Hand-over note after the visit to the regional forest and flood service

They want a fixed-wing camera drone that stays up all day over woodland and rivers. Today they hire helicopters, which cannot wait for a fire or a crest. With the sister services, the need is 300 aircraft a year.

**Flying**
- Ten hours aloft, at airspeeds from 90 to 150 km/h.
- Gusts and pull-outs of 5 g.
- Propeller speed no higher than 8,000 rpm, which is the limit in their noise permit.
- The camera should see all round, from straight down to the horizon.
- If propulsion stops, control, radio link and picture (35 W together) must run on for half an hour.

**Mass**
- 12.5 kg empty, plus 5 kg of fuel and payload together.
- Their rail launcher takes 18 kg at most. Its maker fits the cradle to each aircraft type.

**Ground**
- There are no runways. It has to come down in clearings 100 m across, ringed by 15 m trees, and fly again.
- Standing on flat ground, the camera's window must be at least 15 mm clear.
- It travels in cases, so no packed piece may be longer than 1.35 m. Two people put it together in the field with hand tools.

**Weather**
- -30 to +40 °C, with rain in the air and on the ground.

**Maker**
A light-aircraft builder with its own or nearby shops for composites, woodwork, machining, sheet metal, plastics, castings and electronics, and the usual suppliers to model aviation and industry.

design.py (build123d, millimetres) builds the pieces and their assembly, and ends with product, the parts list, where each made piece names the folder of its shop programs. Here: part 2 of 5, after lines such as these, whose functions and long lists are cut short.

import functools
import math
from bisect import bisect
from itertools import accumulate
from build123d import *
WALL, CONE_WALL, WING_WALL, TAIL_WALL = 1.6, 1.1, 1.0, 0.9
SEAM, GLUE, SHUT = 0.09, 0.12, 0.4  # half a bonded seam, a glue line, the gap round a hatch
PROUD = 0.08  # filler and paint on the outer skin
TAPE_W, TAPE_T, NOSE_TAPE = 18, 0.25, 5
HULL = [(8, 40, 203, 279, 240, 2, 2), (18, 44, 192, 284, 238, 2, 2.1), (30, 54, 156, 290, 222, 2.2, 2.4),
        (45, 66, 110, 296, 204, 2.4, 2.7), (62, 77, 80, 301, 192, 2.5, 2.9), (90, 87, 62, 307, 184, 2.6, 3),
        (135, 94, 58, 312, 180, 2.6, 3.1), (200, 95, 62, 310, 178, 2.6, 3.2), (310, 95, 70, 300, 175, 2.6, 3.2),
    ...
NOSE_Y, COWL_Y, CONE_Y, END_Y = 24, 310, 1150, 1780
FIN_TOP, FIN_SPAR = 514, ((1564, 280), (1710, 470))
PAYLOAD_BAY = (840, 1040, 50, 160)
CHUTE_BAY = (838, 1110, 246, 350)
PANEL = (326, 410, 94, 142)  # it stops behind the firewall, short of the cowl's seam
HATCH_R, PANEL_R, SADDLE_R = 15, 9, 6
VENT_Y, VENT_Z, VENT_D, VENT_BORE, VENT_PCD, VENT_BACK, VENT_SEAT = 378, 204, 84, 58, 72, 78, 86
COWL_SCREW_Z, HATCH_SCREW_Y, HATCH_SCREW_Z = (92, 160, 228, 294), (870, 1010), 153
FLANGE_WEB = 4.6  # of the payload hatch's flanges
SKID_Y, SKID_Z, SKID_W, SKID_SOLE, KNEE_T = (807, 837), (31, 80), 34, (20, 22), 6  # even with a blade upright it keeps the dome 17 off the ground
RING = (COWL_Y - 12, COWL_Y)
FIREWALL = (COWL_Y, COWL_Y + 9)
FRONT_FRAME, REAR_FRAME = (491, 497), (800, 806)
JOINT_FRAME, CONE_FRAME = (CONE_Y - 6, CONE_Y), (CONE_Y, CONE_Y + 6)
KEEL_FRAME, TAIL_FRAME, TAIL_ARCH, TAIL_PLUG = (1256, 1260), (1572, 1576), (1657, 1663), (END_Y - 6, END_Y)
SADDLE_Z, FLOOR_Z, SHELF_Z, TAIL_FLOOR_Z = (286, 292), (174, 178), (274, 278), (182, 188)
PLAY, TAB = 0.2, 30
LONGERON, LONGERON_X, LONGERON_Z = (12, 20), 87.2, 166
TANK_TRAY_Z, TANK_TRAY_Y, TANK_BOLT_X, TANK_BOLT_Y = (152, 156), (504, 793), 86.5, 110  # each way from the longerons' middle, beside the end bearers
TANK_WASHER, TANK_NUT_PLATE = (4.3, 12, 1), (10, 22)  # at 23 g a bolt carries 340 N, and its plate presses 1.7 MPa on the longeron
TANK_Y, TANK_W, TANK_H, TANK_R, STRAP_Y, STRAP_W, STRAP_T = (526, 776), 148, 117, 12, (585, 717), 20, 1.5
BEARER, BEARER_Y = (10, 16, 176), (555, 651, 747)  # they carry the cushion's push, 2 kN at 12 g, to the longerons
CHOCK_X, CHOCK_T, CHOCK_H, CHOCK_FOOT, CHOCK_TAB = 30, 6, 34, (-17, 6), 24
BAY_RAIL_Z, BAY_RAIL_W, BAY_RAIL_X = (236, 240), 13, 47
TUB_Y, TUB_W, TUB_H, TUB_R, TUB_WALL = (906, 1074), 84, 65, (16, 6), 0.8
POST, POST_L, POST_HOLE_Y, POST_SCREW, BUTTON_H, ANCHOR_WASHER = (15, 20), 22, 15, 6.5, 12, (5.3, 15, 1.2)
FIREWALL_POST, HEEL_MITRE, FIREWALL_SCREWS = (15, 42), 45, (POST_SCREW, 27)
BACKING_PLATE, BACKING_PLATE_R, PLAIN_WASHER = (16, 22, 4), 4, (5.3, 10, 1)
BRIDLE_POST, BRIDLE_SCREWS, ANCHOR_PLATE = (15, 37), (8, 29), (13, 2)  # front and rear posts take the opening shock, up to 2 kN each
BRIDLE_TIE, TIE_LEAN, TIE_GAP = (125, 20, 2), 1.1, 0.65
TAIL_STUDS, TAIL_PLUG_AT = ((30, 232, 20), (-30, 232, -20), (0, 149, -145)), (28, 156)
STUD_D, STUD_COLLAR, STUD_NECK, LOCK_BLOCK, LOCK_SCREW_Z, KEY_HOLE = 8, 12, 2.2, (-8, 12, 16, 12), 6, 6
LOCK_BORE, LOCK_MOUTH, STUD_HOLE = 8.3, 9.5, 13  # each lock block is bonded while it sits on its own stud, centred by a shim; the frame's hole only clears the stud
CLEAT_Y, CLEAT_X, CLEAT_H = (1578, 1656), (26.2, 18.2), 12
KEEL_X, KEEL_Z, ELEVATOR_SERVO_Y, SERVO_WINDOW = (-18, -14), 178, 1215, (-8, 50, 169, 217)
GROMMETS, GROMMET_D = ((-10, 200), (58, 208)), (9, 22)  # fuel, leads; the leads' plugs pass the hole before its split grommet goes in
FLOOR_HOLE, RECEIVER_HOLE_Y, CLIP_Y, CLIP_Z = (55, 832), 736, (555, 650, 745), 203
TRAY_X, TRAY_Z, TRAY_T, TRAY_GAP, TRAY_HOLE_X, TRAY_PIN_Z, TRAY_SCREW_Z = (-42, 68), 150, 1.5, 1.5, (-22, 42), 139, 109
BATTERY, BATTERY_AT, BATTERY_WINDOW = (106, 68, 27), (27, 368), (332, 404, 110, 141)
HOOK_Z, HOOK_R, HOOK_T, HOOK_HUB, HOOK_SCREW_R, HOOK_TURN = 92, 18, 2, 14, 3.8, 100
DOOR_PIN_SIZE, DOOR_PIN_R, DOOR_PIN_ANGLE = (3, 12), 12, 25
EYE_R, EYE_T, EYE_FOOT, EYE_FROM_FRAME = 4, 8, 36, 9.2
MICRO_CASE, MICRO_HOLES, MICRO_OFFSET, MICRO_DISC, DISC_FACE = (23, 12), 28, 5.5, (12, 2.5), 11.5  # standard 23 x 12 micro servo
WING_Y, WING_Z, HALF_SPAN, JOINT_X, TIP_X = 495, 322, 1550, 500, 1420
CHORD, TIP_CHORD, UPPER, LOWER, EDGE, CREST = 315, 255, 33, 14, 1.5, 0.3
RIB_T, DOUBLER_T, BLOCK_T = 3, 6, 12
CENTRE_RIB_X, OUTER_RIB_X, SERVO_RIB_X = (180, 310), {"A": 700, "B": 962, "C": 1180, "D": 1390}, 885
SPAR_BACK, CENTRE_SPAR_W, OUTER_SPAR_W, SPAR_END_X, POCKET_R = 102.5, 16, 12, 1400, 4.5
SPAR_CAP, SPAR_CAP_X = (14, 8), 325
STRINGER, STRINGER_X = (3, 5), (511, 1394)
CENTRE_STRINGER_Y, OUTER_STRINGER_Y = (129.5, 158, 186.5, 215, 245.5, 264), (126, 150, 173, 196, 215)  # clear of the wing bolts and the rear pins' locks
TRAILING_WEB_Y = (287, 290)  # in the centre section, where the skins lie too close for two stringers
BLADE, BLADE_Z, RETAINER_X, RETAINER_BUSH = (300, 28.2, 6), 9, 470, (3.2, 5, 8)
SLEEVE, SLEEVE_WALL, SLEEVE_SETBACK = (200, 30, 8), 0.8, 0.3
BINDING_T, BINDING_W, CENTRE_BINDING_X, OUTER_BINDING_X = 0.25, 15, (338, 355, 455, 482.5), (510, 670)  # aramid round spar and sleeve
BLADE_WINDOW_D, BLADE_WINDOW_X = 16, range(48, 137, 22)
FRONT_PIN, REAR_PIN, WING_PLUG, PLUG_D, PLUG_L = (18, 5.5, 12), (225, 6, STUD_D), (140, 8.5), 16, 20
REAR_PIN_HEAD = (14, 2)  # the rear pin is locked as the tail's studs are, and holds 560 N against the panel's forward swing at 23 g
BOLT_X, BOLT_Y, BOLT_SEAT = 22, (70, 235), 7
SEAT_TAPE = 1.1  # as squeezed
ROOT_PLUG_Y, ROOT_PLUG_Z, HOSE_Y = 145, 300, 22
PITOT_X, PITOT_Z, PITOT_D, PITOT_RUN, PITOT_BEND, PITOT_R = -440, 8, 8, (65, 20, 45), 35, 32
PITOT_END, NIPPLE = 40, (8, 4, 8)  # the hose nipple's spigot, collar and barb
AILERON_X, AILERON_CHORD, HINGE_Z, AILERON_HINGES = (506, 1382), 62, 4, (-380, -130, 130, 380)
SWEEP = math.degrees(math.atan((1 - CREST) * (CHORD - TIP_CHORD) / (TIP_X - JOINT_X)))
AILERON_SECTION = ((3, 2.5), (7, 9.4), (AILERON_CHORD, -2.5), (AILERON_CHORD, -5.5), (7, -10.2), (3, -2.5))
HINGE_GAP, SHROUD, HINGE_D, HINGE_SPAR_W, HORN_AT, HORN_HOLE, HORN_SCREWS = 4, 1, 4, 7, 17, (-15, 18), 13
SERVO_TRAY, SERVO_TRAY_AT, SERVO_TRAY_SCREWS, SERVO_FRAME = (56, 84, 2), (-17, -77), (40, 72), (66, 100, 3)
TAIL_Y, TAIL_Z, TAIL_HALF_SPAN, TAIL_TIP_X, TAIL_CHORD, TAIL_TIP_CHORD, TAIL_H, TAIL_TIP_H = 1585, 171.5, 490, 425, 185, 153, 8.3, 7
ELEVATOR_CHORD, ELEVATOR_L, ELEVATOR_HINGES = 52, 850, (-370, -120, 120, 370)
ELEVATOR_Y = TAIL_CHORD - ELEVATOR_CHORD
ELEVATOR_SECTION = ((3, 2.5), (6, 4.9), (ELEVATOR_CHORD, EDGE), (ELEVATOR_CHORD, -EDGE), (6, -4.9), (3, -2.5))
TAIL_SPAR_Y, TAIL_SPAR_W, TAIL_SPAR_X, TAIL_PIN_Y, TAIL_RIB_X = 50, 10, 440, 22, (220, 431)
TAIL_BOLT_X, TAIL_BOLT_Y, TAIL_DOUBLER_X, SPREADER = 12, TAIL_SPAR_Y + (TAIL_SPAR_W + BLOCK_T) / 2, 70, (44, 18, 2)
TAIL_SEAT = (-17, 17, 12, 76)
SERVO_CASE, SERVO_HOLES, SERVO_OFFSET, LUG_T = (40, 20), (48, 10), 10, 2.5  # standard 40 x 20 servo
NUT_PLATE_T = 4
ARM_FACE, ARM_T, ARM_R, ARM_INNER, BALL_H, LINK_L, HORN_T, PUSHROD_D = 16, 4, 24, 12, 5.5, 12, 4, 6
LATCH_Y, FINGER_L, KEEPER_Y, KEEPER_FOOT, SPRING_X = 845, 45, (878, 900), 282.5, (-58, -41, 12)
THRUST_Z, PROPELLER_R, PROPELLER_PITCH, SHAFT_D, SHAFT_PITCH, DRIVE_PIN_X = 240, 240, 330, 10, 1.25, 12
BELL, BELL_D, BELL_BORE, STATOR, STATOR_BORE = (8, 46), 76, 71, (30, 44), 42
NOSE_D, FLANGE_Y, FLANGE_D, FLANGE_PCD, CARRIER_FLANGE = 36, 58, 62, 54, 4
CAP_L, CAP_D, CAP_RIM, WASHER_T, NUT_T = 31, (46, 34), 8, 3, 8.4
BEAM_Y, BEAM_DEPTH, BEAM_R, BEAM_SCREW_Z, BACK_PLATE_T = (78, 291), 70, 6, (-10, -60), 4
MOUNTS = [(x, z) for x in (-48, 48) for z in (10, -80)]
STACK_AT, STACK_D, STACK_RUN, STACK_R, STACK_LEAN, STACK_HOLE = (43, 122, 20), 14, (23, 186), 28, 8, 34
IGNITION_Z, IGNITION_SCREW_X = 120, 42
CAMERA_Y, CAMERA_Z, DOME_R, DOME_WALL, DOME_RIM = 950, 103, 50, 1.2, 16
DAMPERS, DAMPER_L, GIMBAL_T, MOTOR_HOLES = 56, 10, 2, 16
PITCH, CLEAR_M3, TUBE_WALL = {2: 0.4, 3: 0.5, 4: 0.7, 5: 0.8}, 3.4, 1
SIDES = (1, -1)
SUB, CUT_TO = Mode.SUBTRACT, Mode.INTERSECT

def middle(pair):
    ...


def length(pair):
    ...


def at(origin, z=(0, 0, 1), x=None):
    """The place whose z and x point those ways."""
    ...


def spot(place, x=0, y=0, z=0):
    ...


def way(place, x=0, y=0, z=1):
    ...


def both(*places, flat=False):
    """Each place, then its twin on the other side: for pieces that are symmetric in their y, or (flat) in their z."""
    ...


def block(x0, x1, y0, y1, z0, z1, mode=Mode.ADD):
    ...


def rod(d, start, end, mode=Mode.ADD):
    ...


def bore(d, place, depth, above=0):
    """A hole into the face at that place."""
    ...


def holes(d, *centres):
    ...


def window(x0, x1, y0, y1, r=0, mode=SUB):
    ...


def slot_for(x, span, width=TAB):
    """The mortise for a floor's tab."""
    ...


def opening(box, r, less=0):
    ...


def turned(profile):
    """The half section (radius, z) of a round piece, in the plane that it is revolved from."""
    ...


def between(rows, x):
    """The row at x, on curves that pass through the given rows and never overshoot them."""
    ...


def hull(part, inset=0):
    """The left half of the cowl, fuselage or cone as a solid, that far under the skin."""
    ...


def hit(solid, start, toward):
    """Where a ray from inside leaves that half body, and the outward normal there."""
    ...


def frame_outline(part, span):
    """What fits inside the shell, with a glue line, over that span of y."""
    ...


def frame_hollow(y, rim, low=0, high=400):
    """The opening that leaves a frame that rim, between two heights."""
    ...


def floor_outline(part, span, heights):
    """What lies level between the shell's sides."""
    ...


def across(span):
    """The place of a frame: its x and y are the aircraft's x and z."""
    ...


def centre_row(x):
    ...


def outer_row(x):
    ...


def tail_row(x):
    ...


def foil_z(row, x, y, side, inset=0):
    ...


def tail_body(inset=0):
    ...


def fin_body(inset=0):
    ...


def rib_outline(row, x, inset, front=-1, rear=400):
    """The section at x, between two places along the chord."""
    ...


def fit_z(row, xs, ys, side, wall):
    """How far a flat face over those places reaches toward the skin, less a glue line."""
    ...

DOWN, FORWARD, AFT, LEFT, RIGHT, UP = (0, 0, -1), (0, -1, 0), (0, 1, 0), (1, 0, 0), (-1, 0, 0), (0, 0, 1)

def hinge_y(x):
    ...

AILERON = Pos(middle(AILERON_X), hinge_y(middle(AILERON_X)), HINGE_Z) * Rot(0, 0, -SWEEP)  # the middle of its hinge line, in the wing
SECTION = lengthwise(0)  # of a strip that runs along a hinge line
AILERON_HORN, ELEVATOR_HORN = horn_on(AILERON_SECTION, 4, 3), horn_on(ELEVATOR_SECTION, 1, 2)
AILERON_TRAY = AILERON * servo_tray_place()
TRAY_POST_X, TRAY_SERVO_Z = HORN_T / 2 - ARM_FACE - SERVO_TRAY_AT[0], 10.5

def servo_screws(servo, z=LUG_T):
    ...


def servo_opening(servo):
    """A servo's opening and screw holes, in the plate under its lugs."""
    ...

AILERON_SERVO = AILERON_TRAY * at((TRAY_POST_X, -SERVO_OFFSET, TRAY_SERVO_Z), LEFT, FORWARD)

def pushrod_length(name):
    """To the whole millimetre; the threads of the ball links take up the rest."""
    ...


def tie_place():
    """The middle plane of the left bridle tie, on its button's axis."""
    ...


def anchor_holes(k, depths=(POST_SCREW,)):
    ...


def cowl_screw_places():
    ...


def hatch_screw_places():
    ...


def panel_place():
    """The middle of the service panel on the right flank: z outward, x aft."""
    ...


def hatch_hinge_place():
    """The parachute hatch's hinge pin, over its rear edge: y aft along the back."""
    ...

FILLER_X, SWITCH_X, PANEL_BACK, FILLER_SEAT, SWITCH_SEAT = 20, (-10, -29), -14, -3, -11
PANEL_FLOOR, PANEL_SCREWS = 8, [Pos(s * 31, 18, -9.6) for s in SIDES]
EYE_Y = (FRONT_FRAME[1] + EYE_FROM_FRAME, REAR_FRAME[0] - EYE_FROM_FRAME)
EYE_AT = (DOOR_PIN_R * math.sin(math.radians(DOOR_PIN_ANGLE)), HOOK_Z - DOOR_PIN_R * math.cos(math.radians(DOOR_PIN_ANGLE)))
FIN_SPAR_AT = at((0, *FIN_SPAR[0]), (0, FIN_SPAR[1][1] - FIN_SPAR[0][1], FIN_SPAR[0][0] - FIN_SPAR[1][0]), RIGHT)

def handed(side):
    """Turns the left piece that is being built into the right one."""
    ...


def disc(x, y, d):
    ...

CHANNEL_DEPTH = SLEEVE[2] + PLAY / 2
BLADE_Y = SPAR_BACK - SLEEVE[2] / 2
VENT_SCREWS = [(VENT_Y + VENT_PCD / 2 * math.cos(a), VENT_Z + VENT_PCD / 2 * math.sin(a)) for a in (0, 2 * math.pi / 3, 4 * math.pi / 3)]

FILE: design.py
def make_vent_grille():
    with BuildPart() as flange:
        with BuildSketch(Plane.YZ.offset(VENT_BACK)):
            add(disc(VENT_Y, VENT_Z, VENT_D + 8))
            holes(VENT_BORE, (VENT_Y, VENT_Z))
        extrude(amount=25)
        add(hull("fuselage", WALL + GLUE), mode=CUT_TO)
    with BuildPart() as grille:
        with BuildSketch(Plane.YZ.offset(VENT_BACK)):
            with Locations((VENT_Y, VENT_Z)):
                Circle(VENT_D / 2 - SHUT)
                Circle(VENT_BORE / 2, mode=SUB)
                Circle(7)
                with PolarLocations(VENT_BORE / 4 + 1, 8):
                    Rectangle(VENT_BORE / 2, 3)
        extrude(amount=25)
        add(hull("fuselage"), mode=CUT_TO)
        add(flange.part)
        for y, z in VENT_SCREWS:
            rod(3.4, (VENT_BACK, y, z), (VENT_SEAT, y, z), SUB)
            rod(6.6, (VENT_SEAT, y, z), (100, y, z), SUB)
        handed(-1)
    return grille.part


def panel_prism(outline, back, inset=None):
    """An outline of the side view, from that depth under the service panel outward, as far as the skin if an inset is given."""
    with BuildPart() as prism:
        extrude(Plane.YZ * outline, amount=120, dir=LEFT)
        if inset is not None:
            add(hull("fuselage", inset), mode=CUT_TO)
        handed(-1)
    return prism.part.moved(panel_place().inverse()).split(Plane.XY.offset(back))


def make_panel_frame():  # the battery goes in through its window
    with BuildPart() as frame:
        add(panel_prism(opening(PANEL, PANEL_R, -5), PANEL_BACK - PANEL_FLOOR, WALL + GLUE / 2))
        add(panel_prism(opening(PANEL, PANEL_R), PANEL_BACK), mode=SUB)
        add(panel_prism(opening(BATTERY_WINDOW, 2), 2 * PANEL_BACK), mode=SUB)
        for place in PANEL_SCREWS:
            bore(2.3, place, 15)
    return frame.part


def make_service_panel():
    with BuildPart() as panel:
        add(panel_prism(opening(PANEL, PANEL_R, SHUT), PANEL_BACK, 0))
        for place in PANEL_SCREWS:
            bore(3.3, place, 5)
            bore(6.4, place, 0, above=12)
        rod(31, (FILLER_X, 0, FILLER_SEAT), (FILLER_X, 0, 5), SUB)
        rod(12.3, (FILLER_X, 0, PANEL_BACK), (FILLER_X, 0, 0), SUB)
        for x in SWITCH_X:
            rod(16, (x, 0, SWITCH_SEAT), (x, 0, 5), SUB)
            rod(6.3, (x, 0, PANEL_BACK), (x, 0, 0), SUB)
    return panel.part


def make_hatch_flange(side):  # it is thick only round its screws
    with BuildPart() as hollow:
        add(hull("fuselage", WALL + GLUE + FLANGE_WEB))
        block(0, 120, HATCH_SCREW_Y[0] + 10, HATCH_SCREW_Y[1] - 10, 0, 400, CUT_TO)
    with BuildPart() as flange:
        add(hull("fuselage", WALL + GLUE))
        block(0, 120, PAYLOAD_BAY[0] + 5, PAYLOAD_BAY[1] - 5, HATCH_SCREW_Z - 6, PAYLOAD_BAY[3] + 7, CUT_TO)
        split(bisect_by=Plane((70, middle(PAYLOAD_BAY[:2]), HATCH_SCREW_Z - 7), z_dir=(1, 0.12, -0.13)))
        add(hollow.part, mode=SUB)
        for place in hatch_screw_places():
            bore(2.3, place, 12)
        handed(side)
    return flange.part


def make_belly_skid():
    with BuildPart() as skid:
        for z, size, r in ((SKID_Z[0], SKID_SOLE, 9), (SKID_Z[1], (SKID_W, length(SKID_Y)), 12)):
            with BuildSketch(Plane.XY.offset(z)):
                with Locations((0, middle(SKID_Y))):
                    RectangleRounded(*size, r)
        loft()
        chamfer(skid.edges().group_by(Axis.Z)[0], 3)
        split(bisect_by=Plane.YZ)
        add(hull("fuselage", -PROUD - GLUE / 2), mode=SUB)
        mirror(about=Plane.YZ)
    return skid.part


def make_skid_knee():  # it takes the skid's load to the rear frame, round the doors' servo
    foot, sill = SKID_Z
    with BuildPart() as knee:
        with BuildSketch(Plane.YZ):
            Polygon((REAR_FRAME[1], foot), (SKID_Y[1], foot), (SKID_Y[1], sill + 2), (REAR_FRAME[1], sill + 23), align=None)
        extrude(amount=SKID_W / 2, dir=LEFT)
        block(0, SKID_W / 2 - KNEE_T, REAR_FRAME[1], SKID_Y[1], sill, 150, SUB)
        add(hull("fuselage", WALL + GLUE), mode=CUT_TO)
        mirror(about=Plane.YZ)
    return knee.part


def make_door_eye():  # it holds a pin for the hook
    (x, z), belly = EYE_AT, between(HULL, EYE_Y[0])[2]
    with BuildPart() as eye:
        with BuildSketch(Plane.XZ.offset(-EYE_Y[0])):
            Polygon((x - EYE_R, belly), (EYE_FOOT, belly), (EYE_FOOT, belly + 8), (x + 0.7, z + EYE_R - 0.2), (x - EYE_R, z), align=None)
            with Locations(EYE_AT):
                Circle(EYE_R)
            holes(DOOR_PIN_SIZE[0] + 0.1, EYE_AT)
        extrude(amount=EYE_T / 2, both=True)
        add(hull("fuselage", WALL + GLUE / 2), mode=CUT_TO)
    return eye.part.moved(Pos(0, -EYE_Y[0], 0))


def make_floor_cleat(side):  # it joins the tail's floor to the cone
    (front, rear), foot = CLEAT_Y, TAIL_FLOOR_Z[1]
    with BuildPart() as cleat:
        add(hull("cone", CONE_WALL + GLUE))
        block(0, 60, front, rear, foot, foot + CLEAT_H, CUT_TO)
        split(bisect_by=Plane((CLEAT_X[0], front, foot), z_dir=(1, -length(CLEAT_X) / length(CLEAT_Y), -0.6)))
        split(bisect_by=Plane((CLEAT_X[0] + 0.8, front, foot), z_dir=(1, -length(CLEAT_X) / length(CLEAT_Y), 0)))
        handed(side)
    return cleat.part


FINGER_Z = SHELF_Z[1] + ARM_FACE


def make_hatch_keeper():
    front, rear = KEEPER_Y
    with BuildPart() as keeper:
        with BuildSketch(Plane.YZ):
            with BuildLine():
                Polyline((front, KEEPER_FOOT), (rear, KEEPER_FOOT), (rear, 330), (front - 8, 330), (front - 8, FINGER_Z + 11),
                         (rear - 6, FINGER_Z + 11), (rear - 6, FINGER_Z - 0.1), (front + 3, FINGER_Z - 0.1), (front, FINGER_Z - 1.5), close=True)
            make_face()
        extrude(amount=14, dir=LEFT)
        add(hull("fuselage", WALL + GLUE / 4), mode=CUT_TO)
        mirror(about=Plane.YZ)
    return keeper.part


HINGE_R, LUG_W, FORK_W, HINGE_FOOT, HINGE_HEEL, HATCH_OPEN = 4, 12, 26, 28, 3, 173.7


def hinge_half(toward, width, top):
    """A knuckle round the pin, and a foot of that height above it that lies on the back."""
    with BuildPart() as half:
        with BuildSketch(Plane.YZ):
            Circle(HINGE_R)
            window(*sorted((0, toward * HINGE_FOOT)), -HINGE_R, top, mode=Mode.ADD)
            window(*sorted((toward * HINGE_HEEL, toward * HINGE_FOOT)), -12, top, mode=Mode.ADD)
        extrude(amount=width / 2, dir=LEFT)
        add(hull("fuselage", -PROUD - GLUE / 2).moved(hatch_hinge_place().inverse()), mode=SUB)
        mirror(about=Plane.YZ)
    return half.part


def make_hinge_lug():
    with BuildPart() as lug:
        add(hinge_half(-1, LUG_W, 0))
        rod(3.2, (-LUG_W, 0, 0), (LUG_W, 0, 0), SUB)
    return lug.part


def make_hinge_fork():  # the lug folds back into its channel
    with BuildPart() as fork:
        add(hinge_half(1, FORK_W, HINGE_R))
        block(-LUG_W / 2 - 0.3, LUG_W / 2 + 0.3, -10, HINGE_FOOT, -0.6, 10, SUB)
        block(-LUG_W / 2 - 0.3, LUG_W / 2 + 0.3, -10, HINGE_R + 0.3, -20, 10, SUB)
        rod(3.2, (-FORK_W, 0, 0), (FORK_W, 0, 0), SUB)
    return fork.part


def make_tailplane_seat():
    with BuildPart() as seat:
        with BuildSketch(Plane.XY.offset(TAIL_FLOOR_Z[0] - TAIL_Z)):
            window(*TAIL_SEAT, 3, Mode.ADD)
            holes(4.5, *((s * TAIL_BOLT_X, TAIL_BOLT_Y) for s in SIDES), (0, TAIL_PIN_Y))
        extrude(amount=-TAIL_H)
        add(tail_body().moved(Pos(0, 0, PROUD + GLUE)), mode=SUB)
    return seat.part


def make_servo_tray():
    with BuildPart() as tray:
        with BuildSketch():
            RectangleRounded(*SERVO_TRAY[:2], 4)
            with GridLocations(*SERVO_TRAY_SCREWS, 2, 2):
                Circle(1.7, mode=SUB)
            with Locations((TRAY_POST_X + ARM_FACE - ARM_T / 2, 0)):
                SlotOverall(52, 6, rotation=90, mode=SUB)
        extrude(amount=-SERVO_TRAY[2])
        with BuildSketch():
            with Locations(*((TRAY_POST_X - 5, s * (SERVO_CASE[0] / 2 + 4.8)) for s in SIDES)):
                Rectangle(10, 9)
        extrude(amount=2 * TRAY_SERVO_Z)
        for place in servo_screws(AILERON_TRAY.inverse() * AILERON_SERVO, 0):
            bore(2.3, place, 10)
    return tray.part


# ================================================================ Plywood frames and floors
def plate(outline, thickness):
    """A flat piece, its middle plane at z = 0."""
    with BuildPart() as flat:
        extrude(outline, amount=thickness / 2, both=True)
    return flat.part


def tab(x, y0, y1, width=TAB):
    window(x - width / 2, x + width / 2, y0, y1, mode=Mode.ADD)


def nut_hole(d):
    """The barrel of a T-nut for that thread."""
    return d + 1.5


def ring_holes():
    return [(2, across(RING).inverse() * p, 15) for p in both(*cowl_screw_places())]


def make_cowl_ring():
    with BuildSketch() as outline:
        add(frame_outline("cowl", RING))
        add(frame_hollow(middle(RING), 19), mode=SUB)
        holes(5.5, *anchor_holes(0))
        holes(26, *((x, THRUST_Z + z) for x, z in MOUNTS[::2]))
    with BuildPart() as ring:
        extrude(outline.sketch, amount=length(RING) / 2, both=True)
        for hole in ring_holes():
            bore(*hole)
    return ring.part


def make_firewall():
    with BuildSketch() as outline:
        add(frame_outline("fuselage", FIREWALL))
        holes(5.5, *anchor_holes(0, FIREWALL_SCREWS))
        holes(nut_hole(5), *((x, THRUST_Z + z) for x, z in MOUNTS))
        for d, centre in zip(GROMMET_D, GROMMETS):
            holes(d + PLAY, centre)
        holes(4.1, *((x, TRAY_PIN_Z) for x in TRAY_HOLE_X))
        holes(2, *((s * IGNITION_SCREW_X, IGNITION_Z) for s in SIDES))
    return plate(outline.sketch, length(FIREWALL))


def door_frame_holes():
    """Notches for the longerons, and a hole for the disc of a door servo."""
    for s in SIDES:
        window(*sorted((s * (LONGERON_X - (LONGERON[0] + PLAY) / 2), s * 100)), *(LONGERON_Z + k * (LONGERON[1] + PLAY) / 2 for k in (-1, 1)))
    holes(MICRO_DISC[0] + 1, (0, HOOK_Z))


def make_front_frame():
    with BuildSketch() as outline:
        add(frame_outline("fuselage", FRONT_FRAME))
        window(-100, 100, WING_Z - 10, 400)
        add(frame_hollow(middle(FRONT_FRAME), 24, TRAY_SCREW_Z + 10, SADDLE_Z[0] - 12), mode=SUB)
        door_frame_holes()
        slot_for(0, SADDLE_Z)
        holes(5.5, *anchor_holes(2))
        holes(nut_hole(4), *((x, TRAY_SCREW_Z) for x in TRAY_HOLE_X))
    return plate(outline.sketch, length(FRONT_FRAME))


def make_rear_frame():
    with BuildSketch() as outline:
        add(frame_outline("fuselage", REAR_FRAME))
        window(-100, 100, WING_Z - 5, 400)
        add(frame_hollow(middle(REAR_FRAME), 24, FLOOR_Z[1] + 10, SHELF_Z[0] - 10), mode=SUB)
        add(frame_hollow(middle(REAR_FRAME), 24, HOOK_Z + 25, FLOOR_Z[0] - 12), mode=SUB)
        door_frame_holes()
        slot_for(0, SADDLE_Z)
        slot_for(0, SHELF_Z)
        slot_for(0, FLOOR_Z, 2 * TAB)
        holes(5.5, *anchor_holes(1, BRIDLE_SCREWS))
        under, out = spot(tie_place(), -POST_HOLE_Y, 0, -(BRIDLE_TIE[2] + PLAY) / 2), way(tie_place())
        for s in SIDES:  # notches for the bridle's ties
            with Locations(Pos(s * under.X, under.Z) * Rot(0, 0, -s * math.degrees(math.atan2(out.X, out.Z)))):
                Rectangle(BRIDLE_TIE[1] + PLAY, 10, align=(Align.CENTER, Align.MIN), mode=SUB)
    return plate(outline.sketch, length(REAR_FRAME))


def make_joint_frame():
    with BuildSketch() as outline:
        add(frame_outline("fuselage", JOINT_FRAME))
        slot_for(0, FLOOR_Z)
        window(-40, 40, FLOOR_Z[1] + 10, 214, 10)
        holes(STUD_HOLE, *(stud[:2] for stud in TAIL_STUDS))
        holes(PLUG_D + PLAY, TAIL_PLUG_AT)
    return plate(outline.sketch, length(JOINT_FRAME))


def keel_slot():
    window(KEEL_X[0] - PLAY, KEEL_X[1] + PLAY, KEEL_Z - (TAB + PLAY) / 2, KEEL_Z + (TAB + PLAY) / 2)


def make_cone_frame():
    with BuildSketch() as outline:
        add(frame_outline("cone", CONE_FRAME))
        keel_slot()
        window(*SERVO_WINDOW, 8)  # the elevator's servo is changed through it
        holes(nut_hole(5), *(stud[:2] for stud in TAIL_STUDS))
        holes(PLUG_D + PLAY, TAIL_PLUG_AT)
    return plate(outline.sketch, length(CONE_FRAME))


def make_keel_frame():
    with BuildSketch() as outline:
        add(frame_outline("cone", KEEL_FRAME))
        add(frame_hollow(middle(KEEL_FRAME), 11), mode=SUB)
        window(KEEL_X[0] - 7, KEEL_X[1] + 7, 146, 250, mode=Mode.ADD)
        keel_slot()
    return plate(outline.sketch, length(KEEL_FRAME))


def make_keel():
    with BuildSketch() as outline:
        window(CONE_FRAME[1], KEEL_FRAME[0], KEEL_Z - 21, KEEL_Z + 21, mode=Mode.ADD)
        window(CONE_FRAME[0] + 0.5, KEEL_FRAME[1], KEEL_Z - TAB / 2, KEEL_Z + TAB / 2, mode=Mode.ADD)
        holes(3.2, *servo_opening(Pos(ELEVATOR_SERVO_Y, KEEL_Z)))
    return plate(outline.sketch, length(KEEL_X))


def make_tail_frame():
    with BuildSketch() as outline:
        add(frame_outline("cone", TAIL_FRAME))
        window(-22, 22, TAIL_FLOOR_Z[1] + 2.5, 228, 12)
        window(-(TAB + PLAY) / 2, (TAB + PLAY) / 2, TAIL_FLOOR_Z[0], 210)  # the floor's tenon lies on this sill
    return plate(outline.sketch, length(TAIL_FRAME))


def make_tail_arch():
    with BuildSketch() as outline:
        add(frame_outline("cone", TAIL_ARCH))
        window(-50, 50, 150, TAIL_FLOOR_Z[1])
        window(-15.5, 15.5, 150, 226, 10)
    return plate(outline.sketch, length(TAIL_ARCH))


def make_tail_floor():
    with BuildSketch() as outline:
        add(floor_outline("cone", (TAIL_FRAME[1], TAIL_ARCH[1] + 2), TAIL_FLOOR_Z))
        tab(0, *TAIL_FRAME)
        holes(nut_hole(4), *((s * TAIL_BOLT_X, TAIL_Y + TAIL_BOLT_Y) for s in SIDES))
        holes(4.2, (0, TAIL_Y + TAIL_PIN_Y))
    return plate(outline.sketch, length(TAIL_FLOOR_Z))


def make_tail_plug():
    with BuildSketch() as outline:
        add(frame_outline("cone", TAIL_PLUG))
        holes(10.2, (0, between(HULL, END_Y)[4]))
    return plate(outline.sketch, length(TAIL_PLUG))


def make_fin_spar():
    run = math.dist(*FIN_SPAR)
    reach = lambda y: min(hit(fin_body(CONE_WALL), spot(FIN_SPAR_AT, 0, y, s * 2), LEFT)[0].X for s in SIDES) - GLUE
    side = [(reach(run * k / 6), run * k / 6) for k in range(7)]
    with BuildSketch() as outline:
        with BuildLine():
            Line((0, 0), side[0])
            Spline(*side)
            Line(side[-1], (0, run))
            mirror(about=Plane.YZ)
        make_face()
    return plate(outline.sketch, 4)


def make_saddle_plate():
    with BuildSketch() as outline:
        window(-31, 31, FRONT_FRAME[1], REAR_FRAME[0], mode=Mode.ADD)
        for s in SIDES:
            window(*sorted((s * 26, s * 40)), REAR_FRAME[0] - ANCHOR_PLATE[1] - 0.5, REAR_FRAME[0])  # for the anchor plate
        tab(0, FRONT_FRAME[0], REAR_FRAME[1])
        holes(nut_hole(5), *((s * BOLT_X, WING_Y + y) for s in SIDES for y in BOLT_Y))
        holes(PLUG_D + PLAY, (0, WING_Y + ROOT_PLUG_Y))
        holes(6 + PLAY, (0, WING_Y + HOSE_Y))
        holes(12, (0, RECEIVER_HOLE_Y))
        for y0, y1 in ((HOSE_Y + 11, BOLT_Y[0] - 11), (BOLT_Y[0] + 14, ROOT_PLUG_Y - 18), (ROOT_PLUG_Y + 18, BOLT_Y[1] - 14)):
            window(-13, 13, WING_Y + y0, WING_Y + y1, 12)
    return plate(outline.sketch, length(SADDLE_Z))


def wing_bolt_holes(ys, top):
    return [(5.5, at((y, top, 0), (0, 1, 0)), 40) for y in ys]


def make_saddle_rail(tape=False):
    """The rail under a pair of wing bolts, from frame to frame, or the foam tape on it."""
    front, rear, foot = BOLT_Y[0] - 30, BOLT_Y[1] + 20, SADDLE_Z[1] - WING_Z
    with BuildPart() as rail:
        with BuildSketch():
            window(front, rear, foot, 0, mode=Mode.ADD)
            if not tape:
                window(FRONT_FRAME[1] - WING_Y, REAR_FRAME[0] - WING_Y, foot, -LOWER, mode=Mode.ADD)
            add(rib_outline(centre_row, 0, -SEAT_TAPE), mode=CUT_TO if tape else SUB)
            if tape:
                add(rib_outline(centre_row, 0, 0), mode=SUB)
        extrude(amount=BLOCK_T / 2, both=True)
        for hole in wing_bolt_holes(BOLT_Y, 0):
            bore(*hole)
    return rail.part


def make_longeron():
    with BuildPart() as strip:
        Box(*LONGERON, REAR_FRAME[1] - FRONT_FRAME[0])
        for hole in longeron_holes():
            bore(*hole)
    return strip.part


LONGERON_Y = (FRONT_FRAME[0] + REAR_FRAME[1]) / 2
TANK_BOLTS = [(s * TANK_BOLT_X, LONGERON_Y + k * TANK_BOLT_Y) for s in SIDES for k in SIDES]


def longeron_holes():
    return [(4.5, at((TANK_BOLT_X - LONGERON_X, -LONGERON[1] / 2, k * TANK_BOLT_Y), FORWARD), LONGERON[1] + 2) for k in SIDES]


def make_tank_nut_plate():
    """It lies on top of a longeron, so that the tank hangs from there."""
    with BuildSketch() as outline:
        RectangleRounded(*TANK_NUT_PLATE, 2)
        holes(4, (0, 0))
    return plate(outline.sketch, NUT_PLATE_T)


def make_tank_tray():
    with BuildSketch() as outline:
        window(-LONGERON_X - 5.5, LONGERON_X + 5.5, *TANK_TRAY_Y, 5, Mode.ADD)
        for y in STRAP_Y:
            for s in SIDES:
                window(*sorted((s * (TANK_W / 2 - 1.5), s * (TANK_W / 2 + 3))), y - STRAP_W / 2 - 1, y + STRAP_W / 2 + 1, 1)
        with Locations(*((s * CHOCK_X, y) for s in SIDES for y in TANK_Y)):
            Rectangle(CHOCK_T + PLAY, CHOCK_TAB + PLAY, mode=SUB)
        for y0, y1 in ((STRAP_Y[0] + 16, BEARER_Y[1] - 12), (BEARER_Y[1] + 12, STRAP_Y[1] - 16)):
            window(-56, 56, y0, y1, 15)
        holes(4.5, *TANK_BOLTS)
    return plate(outline.sketch, length(TANK_TRAY_Z))


def make_tray_bearer():
    with BuildPart() as strip:
        Box(*BEARER)
    return strip.part


def make_tank_chock():
    """Takes the tank's push at launch and landing; its origin is under the tank's end, on the tray."""
    with BuildSketch() as outline:
        Polygon((CHOCK_FOOT[0], 0), (CHOCK_FOOT[1], 0), (CHOCK_FOOT[1], TANK_R), (-PLAY, TANK_R), (-PLAY, CHOCK_H), (-6, CHOCK_H), align=None)
        holes(2 * (TANK_R + PLAY), (TANK_R, TANK_R))
        tab(0, -length(TANK_TRAY_Z), 0, CHOCK_TAB)
    return plate(outline.sketch, CHOCK_T)


def make_bay_rail():
    """Keeps the edge of the parachute bay from buckling."""
    wall = floor_outline("fuselage", (REAR_FRAME[1], JOINT_FRAME[0]), BAY_RAIL_Z)
    with BuildSketch() as outline:
        add(wall)
        add(Pos(-BAY_RAIL_W, 0) * wall, mode=SUB)
        window(-100, BAY_RAIL_X, REAR_FRAME[0], JOINT_FRAME[1])
    return plate(outline.sketch, length(BAY_RAIL_Z))


def make_parachute_floor():
    with BuildSketch() as outline:
        add(floor_outline("fuselage", (REAR_FRAME[1], JOINT_FRAME[0]), FLOOR_Z))
        tab(0, REAR_FRAME[0], REAR_FRAME[1], 2 * TAB)
        tab(0, JOINT_FRAME[0], JOINT_FRAME[1] - 0.5)
        with Locations((0, CAMERA_Y)), GridLocations(DAMPERS, DAMPERS, 2, 2):
            Circle(nut_hole(3) / 2, mode=SUB)
        holes(18, FLOOR_HOLE)
        holes(64, (0, middle((REAR_FRAME[1], TUB_Y[0]))))
        holes(48, (0, TUB_Y[1] - 48), (0, middle((TUB_Y[1], JOINT_FRAME[0]))))
    return plate(outline.sketch, length(FLOOR_Z))


SPRING_Y = middle(KEEPER_Y)
SPRING_SCREW_X = (SPRING_X[0] + 4, SPRING_X[0] + 11)


def make_latch_shelf():
    with BuildSketch() as outline:
        add(floor_outline("fuselage", (REAR_FRAME[1], CHUTE_BAY[0] - 2), SHELF_Z))
        window(SPRING_X[0] - 2, 30, CHUTE_BAY[0] - 10, KEEPER_Y[1], 5, Mode.ADD)
        for s in SIDES:
            window(*sorted((s * 17, s * 48)), REAR_FRAME[0], REAR_FRAME[1] + POST_L + 0.5)  # for the bridle's posts
        tab(0, *REAR_FRAME)
        holes(3.2, *servo_opening(Pos(0, LATCH_Y)), *((x, SPRING_Y) for x in SPRING_SCREW_X))
    return plate(outline.sketch, length(SHELF_Z))


def post_holes(depths, lean=0, thread_l=10.5, drilled=POST_L):
    """The tapped holes for the frame's screws and for the button's: place, length of thread, drilled depth."""
    return [*((at((-POST_HOLE_Y, 0, -depth), RIGHT), thread_l, POST_L + 2) for depth in depths), (Rot(0, lean, 0), 15, drilled)]

FIREWALL_POST_HOLES = post_holes(FIREWALL_SCREWS, thread_l=11.5, drilled=18)


def make_anchor_post(size, depths, lean=0):
    with BuildPart() as post:
        block(-POST_HOLE_Y, POST_L - POST_HOLE_Y, -size[0] / 2, size[0] / 2, -size[1], 1)
        split(bisect_by=Plane(Rot(0, lean, 0)), keep=Keep.BOTTOM)
        for place, depth, drilled in post_holes(depths, lean):
            bore(5, place, depth, above=0.5)
            bore(5 - PITCH[5], place, drilled)
    return post.part


def make_firewall_post():
    """Its heel bears on the firewall far below the upper screw."""
    (width, depth), foot, back = FIREWALL_POST, -POST_HOLE_Y, POST_L - POST_HOLE_Y
    with BuildPart() as post:
        with BuildSketch(Plane.XZ):
            Polygon((foot, 0), (foot, -depth), (back, POST_L * math.tan(math.radians(HEEL_MITRE)) - depth), (back, 0), align=None)
        extrude(amount=width / 2, both=True)
        for place, thread_l, drilled in FIREWALL_POST_HOLES:
            bore(5, place, thread_l, above=0.5)
            bore(5 - PITCH[5], place, drilled)
    return post.part


def make_backing_plate():
    """It spreads the pull of a firewall post's upper screw along the cowl ring."""
    with BuildSketch() as outline:
        RectangleRounded(*BACKING_PLATE[:2], BACKING_PLATE_R)
        holes(5.5, (0, 0))
    return plate(outline.sketch, BACKING_PLATE[2])


def make_bridle_tie():
    """Its eye is clamped between post and button; its tail passes the rear frame, and is bonded along the shell's shoulder."""
    run, width, t = BRIDLE_TIE
    with BuildSketch() as outline:
        with Locations(((width - run) / 2, 0)):
            SlotOverall(run, width)
        holes(5.2, (0, 0))
    return plate(outline.sketch, t)


def make_anchor_plate():
    """It lies on the rear frame's front face, and ties the four screws of the bridle's posts together."""
    centres = anchor_holes(1, BRIDLE_SCREWS)
    with BuildSketch() as outline:
        for a, b in ((0, 1), (1, 3), (3, 2)):
            first, second = Vector(centres[a]), Vector(centres[b])
            run = second - first
            with Locations((first + second) / 2):
                SlotCenterToCenter(run.length, ANCHOR_PLATE[0], rotation=math.degrees(math.atan2(run.Y, run.X)))
        holes(5.5, *centres)
    return plate(outline.sketch, ANCHOR_PLATE[1])


LOCK_HOLE = at((LOCK_BLOCK[1], 0, LOCK_SCREW_Z), LEFT)


def make_lock_block():
    """A cone-point screw in it bears on the far flank of a stud's neck, and draws the tail or a wing panel home."""
    inner, outer, width, height = LOCK_BLOCK
    with BuildPart() as lock:
        block(inner, outer, -width / 2, width / 2, 0, height)
        with Locations(Rot(180, 0, 0)):
            CounterSinkHole(LOCK_BORE / 2, LOCK_MOUTH / 2, height, 90)
        bore(5, LOCK_HOLE, outer - 2)
    return lock.part


ANCHOR_BUTTON = ((2.75, 0), (5, 0), (5, BUTTON_H - 4), (9, BUTTON_H - 2.5), (9, BUTTON_H - 0.8), (8.2, BUTTON_H), (2.75, BUTTON_H))


def make_anchor_button():
    with BuildPart() as button:
        revolve(turned(ANCHOR_BUTTON))
    return button.part


# ================================================================ Inside the wing and the tailplane
INSIDE = WING_WALL + GLUE
SPAR_ROOT_X = JOINT_X + RIB_T + DOUBLER_T
SOCKET_X = (JOINT_X - SLEEVE[0] - POCKET_R - 1, JOINT_X + SLEEVE[0] + POCKET_R + 1)
SOCKET_Z = (BLADE_Z - (SLEEVE[1] + PLAY) / 2, BLADE_Z + (SLEEVE[1] + PLAY) / 2)


def joint_holes():
    window(SPAR_BACK - CHANNEL_DEPTH, SPAR_BACK + PLAY / 2, *SOCKET_Z)
    for y, z, d in (FRONT_PIN, REAR_PIN, (*WING_PLUG, PLUG_D)):
        holes(d + PLAY, (y, z))


def make_joint_rib():
    with BuildSketch() as outline:
        add(rib_outline(centre_row, 0, 0))
        joint_holes()
    return plate(outline.sketch, RIB_T)


def make_joint_doubler():
    with BuildSketch() as outline:
        add(rib_outline(outer_row, SPAR_ROOT_X, WING_WALL + GLUE / 2, rear=hinge_y(SPAR_ROOT_X) - HINGE_GAP))
        joint_holes()
        lighten(outer_row, SPAR_ROOT_X, 56, 183)
    return plate(outline.sketch, DOUBLER_T)


def lighten(row, x, *ys, rims=15):
    """Round holes for the leads, halfway between the skins."""
    for y in ys:
        top, bottom = (foil_z(row, x, y, s) for s in SIDES)
        holes(round(top - bottom - rims), (y, (top + bottom) / 2))


def along_chord(row, x, y):
    """The place at x with the share of the chord that y has in the centre section."""
    lead, chord, _, _ = row(x)
    return lead + chord * y / CHORD


def stringer(row, y, side, span):
    """The middle of a stringer's face on the upper (1) or lower (-1) skin, in the wing: y toward the skin, z along the span."""
    on_skin_at = lambda x, y: Vector(x, along_chord(row, x, y), foil_z(row, x, along_chord(row, x, y), side, INSIDE))
    first, last = (on_skin_at(x, y) for x in span)
    aft = on_skin_at(middle(span), y + 0.5) - on_skin_at(middle(span), y - 0.5)
    return at((first + last) / 2, last - first, (aft * side).project_to_plane(Plane(first, z_dir=last - first)))


def stringers():
    """Each length by its name: its row, span, places along the chord and skins. The lower ones of a panel stop at the servo's bay."""
    return {"Centre stringer": (centre_row, CENTRE_SPAR, CENTRE_STRINGER_Y, SIDES), "Outer stringer": (outer_row, STRINGER_X, OUTER_STRINGER_Y, [1]),
            "Root stringer": (outer_row, (STRINGER_X[0], SERVO_RIB_X + 2), OUTER_STRINGER_Y, [-1]),
            "Tip stringer": (outer_row, (OUTER_RIB_X["B"] - 2, STRINGER_X[1]), OUTER_STRINGER_Y, [-1])}


def stringer_places(name):
    row, span, ys, sides = stringers()[name]
    return [stringer(row, y, side, span) for side in sides for y in ys]


def stringer_length(name):
    return length(stringers()[name][1]) - 1


def make_stringer(name):
    with BuildPart() as strip:
        Box(*STRINGER, stringer_length(name))
    return strip.part


def spar_cap_section(side):
    ys = (SPAR_BACK, SPAR_BACK + SPAR_CAP[0])
    skin = [(y, round(foil_z(centre_row, 0, y, side, INSIDE), 2)) for y in ys]
    return [*skin, *((y, skin[0][1] - side * SPAR_CAP[1]) for y in ys[::-1])][::side]


def trailing_web_section():
    front, rear = TRAILING_WEB_Y
    return [(y, round(foil_z(centre_row, 0, y, side, INSIDE), 2)) for y, side in ((front, 1), (rear, 1), (rear, -1), (front, -1))]


def strip_notches(row, x):
    """For the stringers, and in the centre section for the spar's caps."""
    for place in (p for name, (_, span, _, _) in stringers().items() if span[0] < x < span[1] for p in stringer_places(name)):
        top, run = spot(place, z=(x - place.position.X) / way(place).X), way(place, 1, 0, 0)
        with Locations(Pos(top.Y, top.Z) * Rot(0, 0, math.degrees(math.atan2(run.Z, run.Y)))):
            Rectangle(STRINGER[0] + PLAY, 2 * STRINGER[1] + PLAY / 2, mode=SUB)
    for side in SIDES if row is centre_row else ():
        inner = side * (min(side * z for _, z in spar_cap_section(side)) - PLAY / 2)
        window(SPAR_BACK - 1, SPAR_BACK + SPAR_CAP[0] + PLAY / 2, *sorted((inner, side * 50)))


def make_nose_tape(row, span, hand=1):
    """It is laid in the lower skin, and the upper skin closes on it."""
    with BuildPart() as tape:
        for x in span:
            with BuildSketch(Plane.YZ.offset(x)):
                add(rib_outline(row, x, INSIDE + GLUE / 2, rear=row(x)[0] + INSIDE + NOSE_TAPE))
                add(rib_outline(row, x, INSIDE + GLUE / 2 + TAPE_T), mode=SUB)
        loft(ruled=True)
        handed(hand)
    return tape.part


def behind_tape(row, x):
    return row(x)[0] + INSIDE + NOSE_TAPE + 0.5


def make_nose_rib(row, x, spar_width):
    with BuildSketch() as outline:
        add(rib_outline(row, x + RIB_T / 2, INSIDE, behind_tape(row, x), SPAR_BACK - spar_width))
        lighten(row, x, 60)
    return plate(outline.sketch, RIB_T)


def bay_middles(row, x):
    """Of the first two pairs of bays behind the spar."""
    edges = (SPAR_BACK + SPAR_CAP[0], *CENTRE_STRINGER_Y[1::2]) if row is centre_row else (SPAR_BACK, *OUTER_STRINGER_Y[1::2])
    return [along_chord(row, x, middle(edges[k:])) for k in (0, 1)]


def make_rear_rib(row, x):
    """To the aileron's spar or the trailing web where there is one, else nearly to the trailing edge."""
    lead, chord, _, _ = row(x)
    end = TRAILING_WEB_Y[0] - GLUE if row is centre_row else lead + chord - 14
    to_spar = hinge_y(x + RIB_T / 2) - (HINGE_GAP + HINGE_SPAR_W) / math.cos(math.radians(SWEEP))
    with BuildSketch() as outline:
        add(rib_outline(row, x + RIB_T / 2, INSIDE, SPAR_BACK, to_spar if AILERON_X[0] < x < AILERON_X[1] else end))
        lighten(row, x, *bay_middles(row, x), rims=22)  # clear of the stringers' notches
        strip_notches(row, x)
    return plate(outline.sketch, RIB_T)


def make_bolt_rib(k):
    """The front (0) or rear (1) rib that a wing bolt bears on."""
    with BuildPart() as rib:
        with BuildSketch():
            add(rib_outline(centre_row, 0, INSIDE, *((behind_tape(centre_row, 0), SPAR_BACK - CENTRE_SPAR_W), (SPAR_BACK, BOLT_Y[1] + 35))[k]))
            window(BOLT_Y[k] - 6, BOLT_Y[k] + 6, BOLT_SEAT, 50)
            lighten(centre_row, 0, *((38,), bay_middles(centre_row, 0))[k], rims=(15, 22)[k])
            if k:
                strip_notches(centre_row, 0)
        extrude(amount=BLOCK_T / 2, both=True)
        bore(*wing_bolt_holes(BOLT_Y, BOLT_SEAT)[k])
    return rib.part


PITOT_RIB_HOLE = (PITOT_D + PLAY, at((0, PITOT_Z, 0), RIGHT), 50)


def make_pitot_rib():
    with BuildPart() as rib:
        with BuildSketch():
            add(rib_outline(centre_row, 0, INSIDE, rear=SPAR_BACK - CENTRE_SPAR_W))
            window(PITOT_END + NIPPLE[1], 78, -4, 20, 8)
        extrude(amount=BLOCK_T / 2, both=True)
        bore(*PITOT_RIB_HOLE)
    return rib.part


def spar_height(row, x, width, side, relief=0):
    return fit_z(row, [abs(x)], (SPAR_BACK - width, SPAR_BACK), side, WING_WALL) - side * relief


def spar_outline(row, stations, width):
    """Seen from behind: x along the span, y upward. Each station has its relief for the binding."""
    return [(x, spar_height(row, x, width, side, relief)) for side in (-1, 1) for x, relief in stations[::-side]]


CENTRE_SPAR = (-JOINT_X + RIB_T + DOUBLER_T, JOINT_X - RIB_T - DOUBLER_T)


def centre_spar_pockets():
    """Sockets for the sleeves, and channels that lighten it: x, x, z, z."""
    channels = [((SOCKET_X[0], JOINT_X), SOCKET_Z), ((60, 170), (-4, 22)), ((190, 280), (-4, 22))]
    return [(*sorted((s * x[0], s * x[1])), *z) for s in SIDES for x, z in channels]


def centre_spar_outline():
    bound = CENTRE_BINDING_X[0] - BINDING_W / 2 - 1
    half = [(bound - 8, 0), (bound, BINDING_T), (CENTRE_SPAR[1], BINDING_T)]
    return spar_outline(centre_row, [*((-x, relief) for x, relief in half[::-1]), *half], CENTRE_SPAR_W)


def outer_spar_pockets(hand):
    a, b, c, d = OUTER_RIB_X.values()
    channels = [((JOINT_X, SOCKET_X[1]), SOCKET_Z), ((a + 16, b - 12), (-5, 22)), ((b + 12, c - 12), (-5.5, 21.5)), ((c + 12, d - 12), (-5.5, 20.5))]
    return [(*sorted((hand * x[0], hand * x[1])), *z) for x, z in channels]


def outer_spar_outline(hand):
    bound = OUTER_BINDING_X[1] + 1
    stations = [(SPAR_ROOT_X, BINDING_T), (bound, BINDING_T), (bound + 8, 0), (SPAR_END_X, 0)]
    return [(hand * x, z) for x, z in spar_outline(outer_row, stations, OUTER_SPAR_W)][::hand]


def retainer_holes():
    return [(RETAINER_BUSH[1] + 0.1, at((s * RETAINER_X, -LOWER, BLADE_Y - SPAR_BACK), FORWARD), 12) for s in SIDES]


def make_spar(corners, pockets, width, drilled=()):
    """Its rear face at z = 0."""
    with BuildPart() as spar:
        with BuildSketch():
            Polygon(*corners, align=None)
        extrude(amount=-width)
        with BuildSketch():
            for pocket in pockets:
                window(*pocket, POCKET_R, Mode.ADD)
        extrude(amount=-CHANNEL_DEPTH, mode=SUB)
        for hole in drilled:
            bore(*hole)
    return spar.part


def make_centre_spar():
    return make_spar(centre_spar_outline(), centre_spar_pockets(), CENTRE_SPAR_W, retainer_holes())


def make_outer_spar(hand):
    return make_spar(outer_spar_outline(hand), outer_spar_pockets(hand), OUTER_SPAR_W)


def make_binding(row, span, width):
    """Round a spar that lies along x, its y upward."""
    with BuildPart() as binding:
        for t, mode in ((BINDING_T, Mode.ADD), (0, SUB)):
            for x in span:
                with BuildSketch(Plane.YZ.offset(x)):
                    window(*(spar_height(row, x, width, side, BINDING_T - t) for side in (-1, 1)), -width / 2 - t, width / 2 + t, mode=Mode.ADD)
            loft(ruled=True, mode=mode)
    return binding.part


SLEEVE_HOLE = (3.2, at((JOINT_X - RETAINER_X - SLEEVE_SETBACK - SLEEVE[0] / 2, -SLEEVE[1] / 2, 0), FORWARD), 3)  # for the retaining screw


def make_joiner_sleeve():
    """Its x points away from the joint."""
    run, height, width = SLEEVE
    with BuildPart() as sleeve:
        with BuildSketch(Plane.YZ):
            Rectangle(height, width)
            Rectangle(height - 2 * SLEEVE_WALL, width - 2 * SLEEVE_WALL, mode=SUB)
        extrude(amount=run / 2, both=True)
        bore(*SLEEVE_HOLE)
    return sleeve.part


BLADE_HOLE = (3, at((RETAINER_X - JOINT_X, -BLADE[1] / 2, 0), FORWARD), 9)


def make_joiner_blade():
    with BuildPart() as blade:
        with BuildSketch() as outline:
            Rectangle(*BLADE[:2])
            chamfer(outline.vertices(), 3)
            holes(BLADE_WINDOW_D, *((s * x, 0) for s in SIDES for x in BLADE_WINDOW_X))
        extrude(amount=BLADE[2] / 2, both=True)
        bore(*BLADE_HOLE)
        bore(2.5, BLADE_HOLE[1], 12)
    return blade.part


FRONT_PIN_PROFILE = ((4.5, -18), (5.2, -18), (6, -16.5), (6, 16.5), (5.2, 18), (4.5, 18))


def make_front_pin():
    with BuildPart() as pin:
        revolve(turned(FRONT_PIN_PROFILE))
    return pin.part


def neck_profile(foot):
    """Radius and z of the neck that a lock screw bears in, where its block stands on z = foot."""
    r, flank = STUD_D / 2, foot + LOCK_SCREW_Z + 0.1
    return (r, flank - 1.2 - (r - STUD_NECK)), (STUD_NECK, flank - 1.2), (STUD_NECK, flank), (r, flank + r - STUD_NECK)


def rear_pin_profile():
    """From the head, behind the panel's doubler, to the tip; z = 0 at the joint."""
    r, foot, (head_d, head_t) = STUD_D / 2, RIB_T + DOUBLER_T, REAR_PIN_HEAD
    tip = foot + LOCK_BLOCK[3]
    return (head_d / 2, -foot - head_t), (head_d / 2, -foot), (r, -foot), *neck_profile(foot), (r, tip - 1.5), (r - 1, tip)


def make_rear_pin():
    profile = rear_pin_profile()
    with BuildPart() as pin:
        revolve(turned(((0, profile[0][1]), *profile, (0, profile[-1][1]))))
    return pin.part


def make_servo_frame():
    with BuildSketch() as outline:
        RectangleRounded(*SERVO_FRAME[:2], 4)
        RectangleRounded(SERVO_TRAY[0] - 2, 62, 2, mode=SUB)
        with GridLocations(*SERVO_TRAY_SCREWS, 2, 2):
            Circle(nut_hole(3) / 2, mode=SUB)
    return plate(outline.sketch, SERVO_FRAME[2])


def hinge_holes(places, face, depth):
    """In a strip whose z runs along the hinge line."""
    return [(HINGE_D, at((face, 0, z), (-math.copysign(1, face), 0, 0)), depth) for z in places]


def horn_holes(horn, depth):
    return [(1.5, SECTION.inverse() * horn * Pos(0, s * HORN_SCREWS / 2), depth) for s in SIDES]


def make_strip(section, run, drilled):
    with BuildPart() as strip:
        with BuildSketch():
            Polygon(*section[::-1], align=None)
        extrude(amount=run / 2, both=True)
        for hole in drilled:
            bore(*hole)
    return strip.part


def aileron_spar_section():
    end = [spot(AILERON, length(AILERON_X) / 2, -y) for y in (HINGE_GAP + HINGE_SPAR_W, HINGE_GAP)]
    (a, b), (d, c) = ([round(fit_z(outer_row, [p.X], [p.Y], s, WING_WALL - 0.05) - HINGE_Z, 2) for p in end] for s in SIDES)
    return (-HINGE_GAP - HINGE_SPAR_W, a), (-HINGE_GAP, b), (-HINGE_GAP, c), (-HINGE_GAP - HINGE_SPAR_W, d)


def elevator_spar_section():
    ys = (HINGE_GAP + HINGE_SPAR_W, HINGE_GAP)
    a, b = (round(fit_z(tail_row, (0, 200, TAIL_TIP_X), [ELEVATOR_Y - y], 1, TAIL_WALL - 0.05), 2) for y in ys)
    return (-ys[0], a), (-ys[1], b), (-ys[1], -b), (-ys[0], -a)


def strips():
    """Section, length and drilled holes of the sawn pieces along the hinge lines."""
    return {"Aileron": (AILERON_SECTION, length(AILERON_X), hinge_holes(AILERON_HINGES, 3, 19) + horn_holes(AILERON_HORN, 12)),
            "Elevator": (ELEVATOR_SECTION, ELEVATOR_L, hinge_holes(ELEVATOR_HINGES, 3, 19) + horn_holes(ELEVATOR_HORN, 10)),
            "Aileron spar": (aileron_spar_section(), length(AILERON_X) - 8, hinge_holes(AILERON_HINGES, -HINGE_GAP, HINGE_SPAR_W)),
            "Elevator spar": (elevator_spar_section(), ELEVATOR_L, hinge_holes(ELEVATOR_HINGES, -HINGE_GAP, HINGE_SPAR_W))}


TAIL_SPAR = (TAIL_SPAR_Y - TAIL_SPAR_W / 2, TAIL_SPAR_Y + TAIL_SPAR_W / 2)
TAIL_BOLT_HOLES = [(4.5, at((s * TAIL_BOLT_X, TAIL_H, 0), AFT), 2 * TAIL_H) for s in SIDES]
TAIL_PIN_HOLE = (4.1, at((TAIL_PIN_Y, TAIL_H, 0), AFT), 2 * TAIL_H)


def make_tailplane_spar(y, reach, width, drilled=()):
    """The spar, or the doubler behind its middle."""
    ys = (y - width / 2, y + width / 2)
    edge = [(reach * k / 8, fit_z(tail_row, [reach * k / 8], ys, 1, TAIL_WALL)) for k in range(-8, 9)]
    with BuildPart() as spar:
        with BuildSketch():
            with BuildLine():
                Line((edge[0][0], 0), edge[0])
                Spline(*edge)
                Line(edge[-1], (edge[-1][0], 0))
                mirror(about=Plane.XZ)
            make_face()
        extrude(amount=width / 2, both=True)
        for hole in drilled:
            bore(*hole)
    return spar.part


def make_spreader_plate():
    with BuildSketch() as outline:
        RectangleRounded(*SPREADER[:2], 6)
        holes(4.3, *((s * TAIL_BOLT_X, 0) for s in SIDES))
    return plate(outline.sketch, SPREADER[2])


def make_tailplane_rib(x):
    rear = ELEVATOR_Y - HINGE_GAP - HINGE_SPAR_W if x < ELEVATOR_L / 2 else TAIL_CHORD - 18
    return plate(rib_outline(tail_row, x + RIB_T / 2, TAIL_WALL + GLUE, TAIL_SPAR[1], rear), RIB_T)


def make_pin_rib():
    with BuildPart() as rib:
        extrude(rib_outline(tail_row, BLOCK_T / 2, TAIL_WALL + GLUE, rear=TAIL_SPAR[0]), amount=BLOCK_T / 2, both=True)
        bore(*TAIL_PIN_HOLE)
    return rib.part


def pushrod_holes(name):
    return [(3, at((0, 0, s * pushrod_length(name) / 2), (0, 0, s)), 9) for s in SIDES]


def make_pushrod(name):
    with BuildPart() as pushrod:
        Cylinder(PUSHROD_D / 2, pushrod_length(name))
        for d, place, depth in pushrod_holes(name):
            bore(d, place, depth)
            bore(2.5, place, depth + 3)
    return pushrod.part


# ================================================================ Bent tubes
def tube(d, wall, legs, r, turns, plane):
    """Straights and bends in that plane, starting at its origin along its x."""
    with BuildLine() as path:
        leg = Line((0, 0), (legs[0], 0))
        for turn, run in zip(turns, legs[1:]):
            bend = JernArc(leg @ 1, leg % 1, r, turn)
            leg = Line(bend @ 1, bend @ 1 + (bend % 1) * run)
    with BuildPart() as bent:
        with BuildSketch(Plane(plane.origin, z_dir=plane.x_dir)):
            Circle(d / 2)
            Circle(d / 2 - wall, mode=SUB)
        sweep(path=plane.from_local_coords(path.wire()))
    return bent.part


def make_pitot_tube():
    return tube(PITOT_D, TUBE_WALL, PITOT_RUN, PITOT_R, (-PITOT_BEND, PITOT_BEND), Plane((0, 0, 0), FORWARD, RIGHT))


def make_exhaust_stack():
    return tube(STACK_D, TUBE_WALL, STACK_RUN, STACK_R, (90,), Plane.XZ)


# ================================================================ Engine installation; round pieces have their z forward
BELL_PROFILE = ((SHAFT_D / 2 + 0.05, 0), (BELL_D / 2 - 2, 0), (BELL_D / 2, -2), (BELL_D / 2, -length(BELL)), (BELL_BORE / 2 + 0.7, -length(BELL)),
                (BELL_BORE / 2, 1.5 - length(BELL)), (BELL_BORE / 2, BELL[0] - STATOR[0]), (BELL_BORE / 2 - 1.5, BELL[0] - STATOR[0]), (BELL_BORE / 2 - 1.5, -4), (SHAFT_D / 2 + 0.05, -4))
BELL_VENTS, BELL_VENT_PCD, BELL_VENT_D = 6, 54, 9


def bell_holes():
    """For the drive pins, and for cooling air."""
    vents = [Rot(0, 0, 30 + 360 * k / BELL_VENTS) * Pos(BELL_VENT_PCD / 2, 0) for k in range(BELL_VENTS)]
    return [*((4.2, Pos(s * DRIVE_PIN_X, 0)) for s in SIDES), *((BELL_VENT_D, place) for place in vents)]


def make_generator_bell():
    with BuildPart() as bell:
        revolve(turned(BELL_PROFILE))
        for hole in bell_holes():
            bore(*hole, 5)
    return bell.part


CARRIER_L, CARRIER_SHOULDER = FLANGE_Y - STATOR[0], FLANGE_Y - STATOR[1]
CARRIER_PROFILE = ((NOSE_D / 2 + 0.05, 0), (FLANGE_D / 2, 0), (FLANGE_D / 2, CARRIER_FLANGE), (23, CARRIER_FLANGE), (23, CARRIER_SHOULDER),
                   (STATOR_BORE / 2 - 0.025, CARRIER_SHOULDER), (STATOR_BORE / 2 - 0.025, CARRIER_L - 0.6), (STATOR_BORE / 2 - 0.6, CARRIER_L),
                   (NOSE_D / 2 + 0.05, CARRIER_L))
FLANGE_HOLES = [(FLANGE_PCD / 2 * math.cos(a), FLANGE_PCD / 2 * math.sin(a)) for a in (math.radians(45 + 90 * k) for k in range(4))]


def make_stator_carrier():
    with BuildPart() as carrier:
        revolve(turned(CARRIER_PROFILE))
        with Locations(*FLANGE_HOLES):
            Hole(CLEAR_M3 / 2)
    return carrier.part


WASHER_PROFILE = ((5.25, 0), (20, 0), (20, WASHER_T - 0.6), (19.4, WASHER_T), (5.25, WASHER_T))


def make_propeller_washer():
    with BuildPart() as washer:
        revolve(turned(WASHER_PROFILE))
    return washer.part


CAP_SEAT, CAP_WELL = 8, CAP_L - 9
CAP_PROFILE = ((12, 0), (CAP_D[0] / 2, 0), (CAP_D[0] / 2, CAP_RIM), (CAP_D[1] / 2, CAP_L - 1.5), (CAP_D[1] / 2 - 2, CAP_L), (12, CAP_L), (12, CAP_WELL),
               (SHAFT_D / 2, CAP_WELL), (SHAFT_D / 2, CAP_SEAT), (12, CAP_SEAT))
CAP_HOLES = [(4, at((s * CAP_D[0] / 2, 0, CAP_RIM / 2), (s, 0, 0)), 5) for s in SIDES]  # a pin spanner jams it against the nut at 25 N m


def make_starter_cap():
    with BuildPart() as cap:
        revolve(turned(CAP_PROFILE))
        for hole in CAP_HOLES:
            bore(*hole)
    return cap.part


BEAM_OUTLINE = ((BEAM_Y[0], 0), (BEAM_Y[0], -12), (130, -14), (BEAM_Y[1] - 16, -BEAM_DEPTH), (BEAM_Y[1], -BEAM_DEPTH), (BEAM_Y[1], 0))
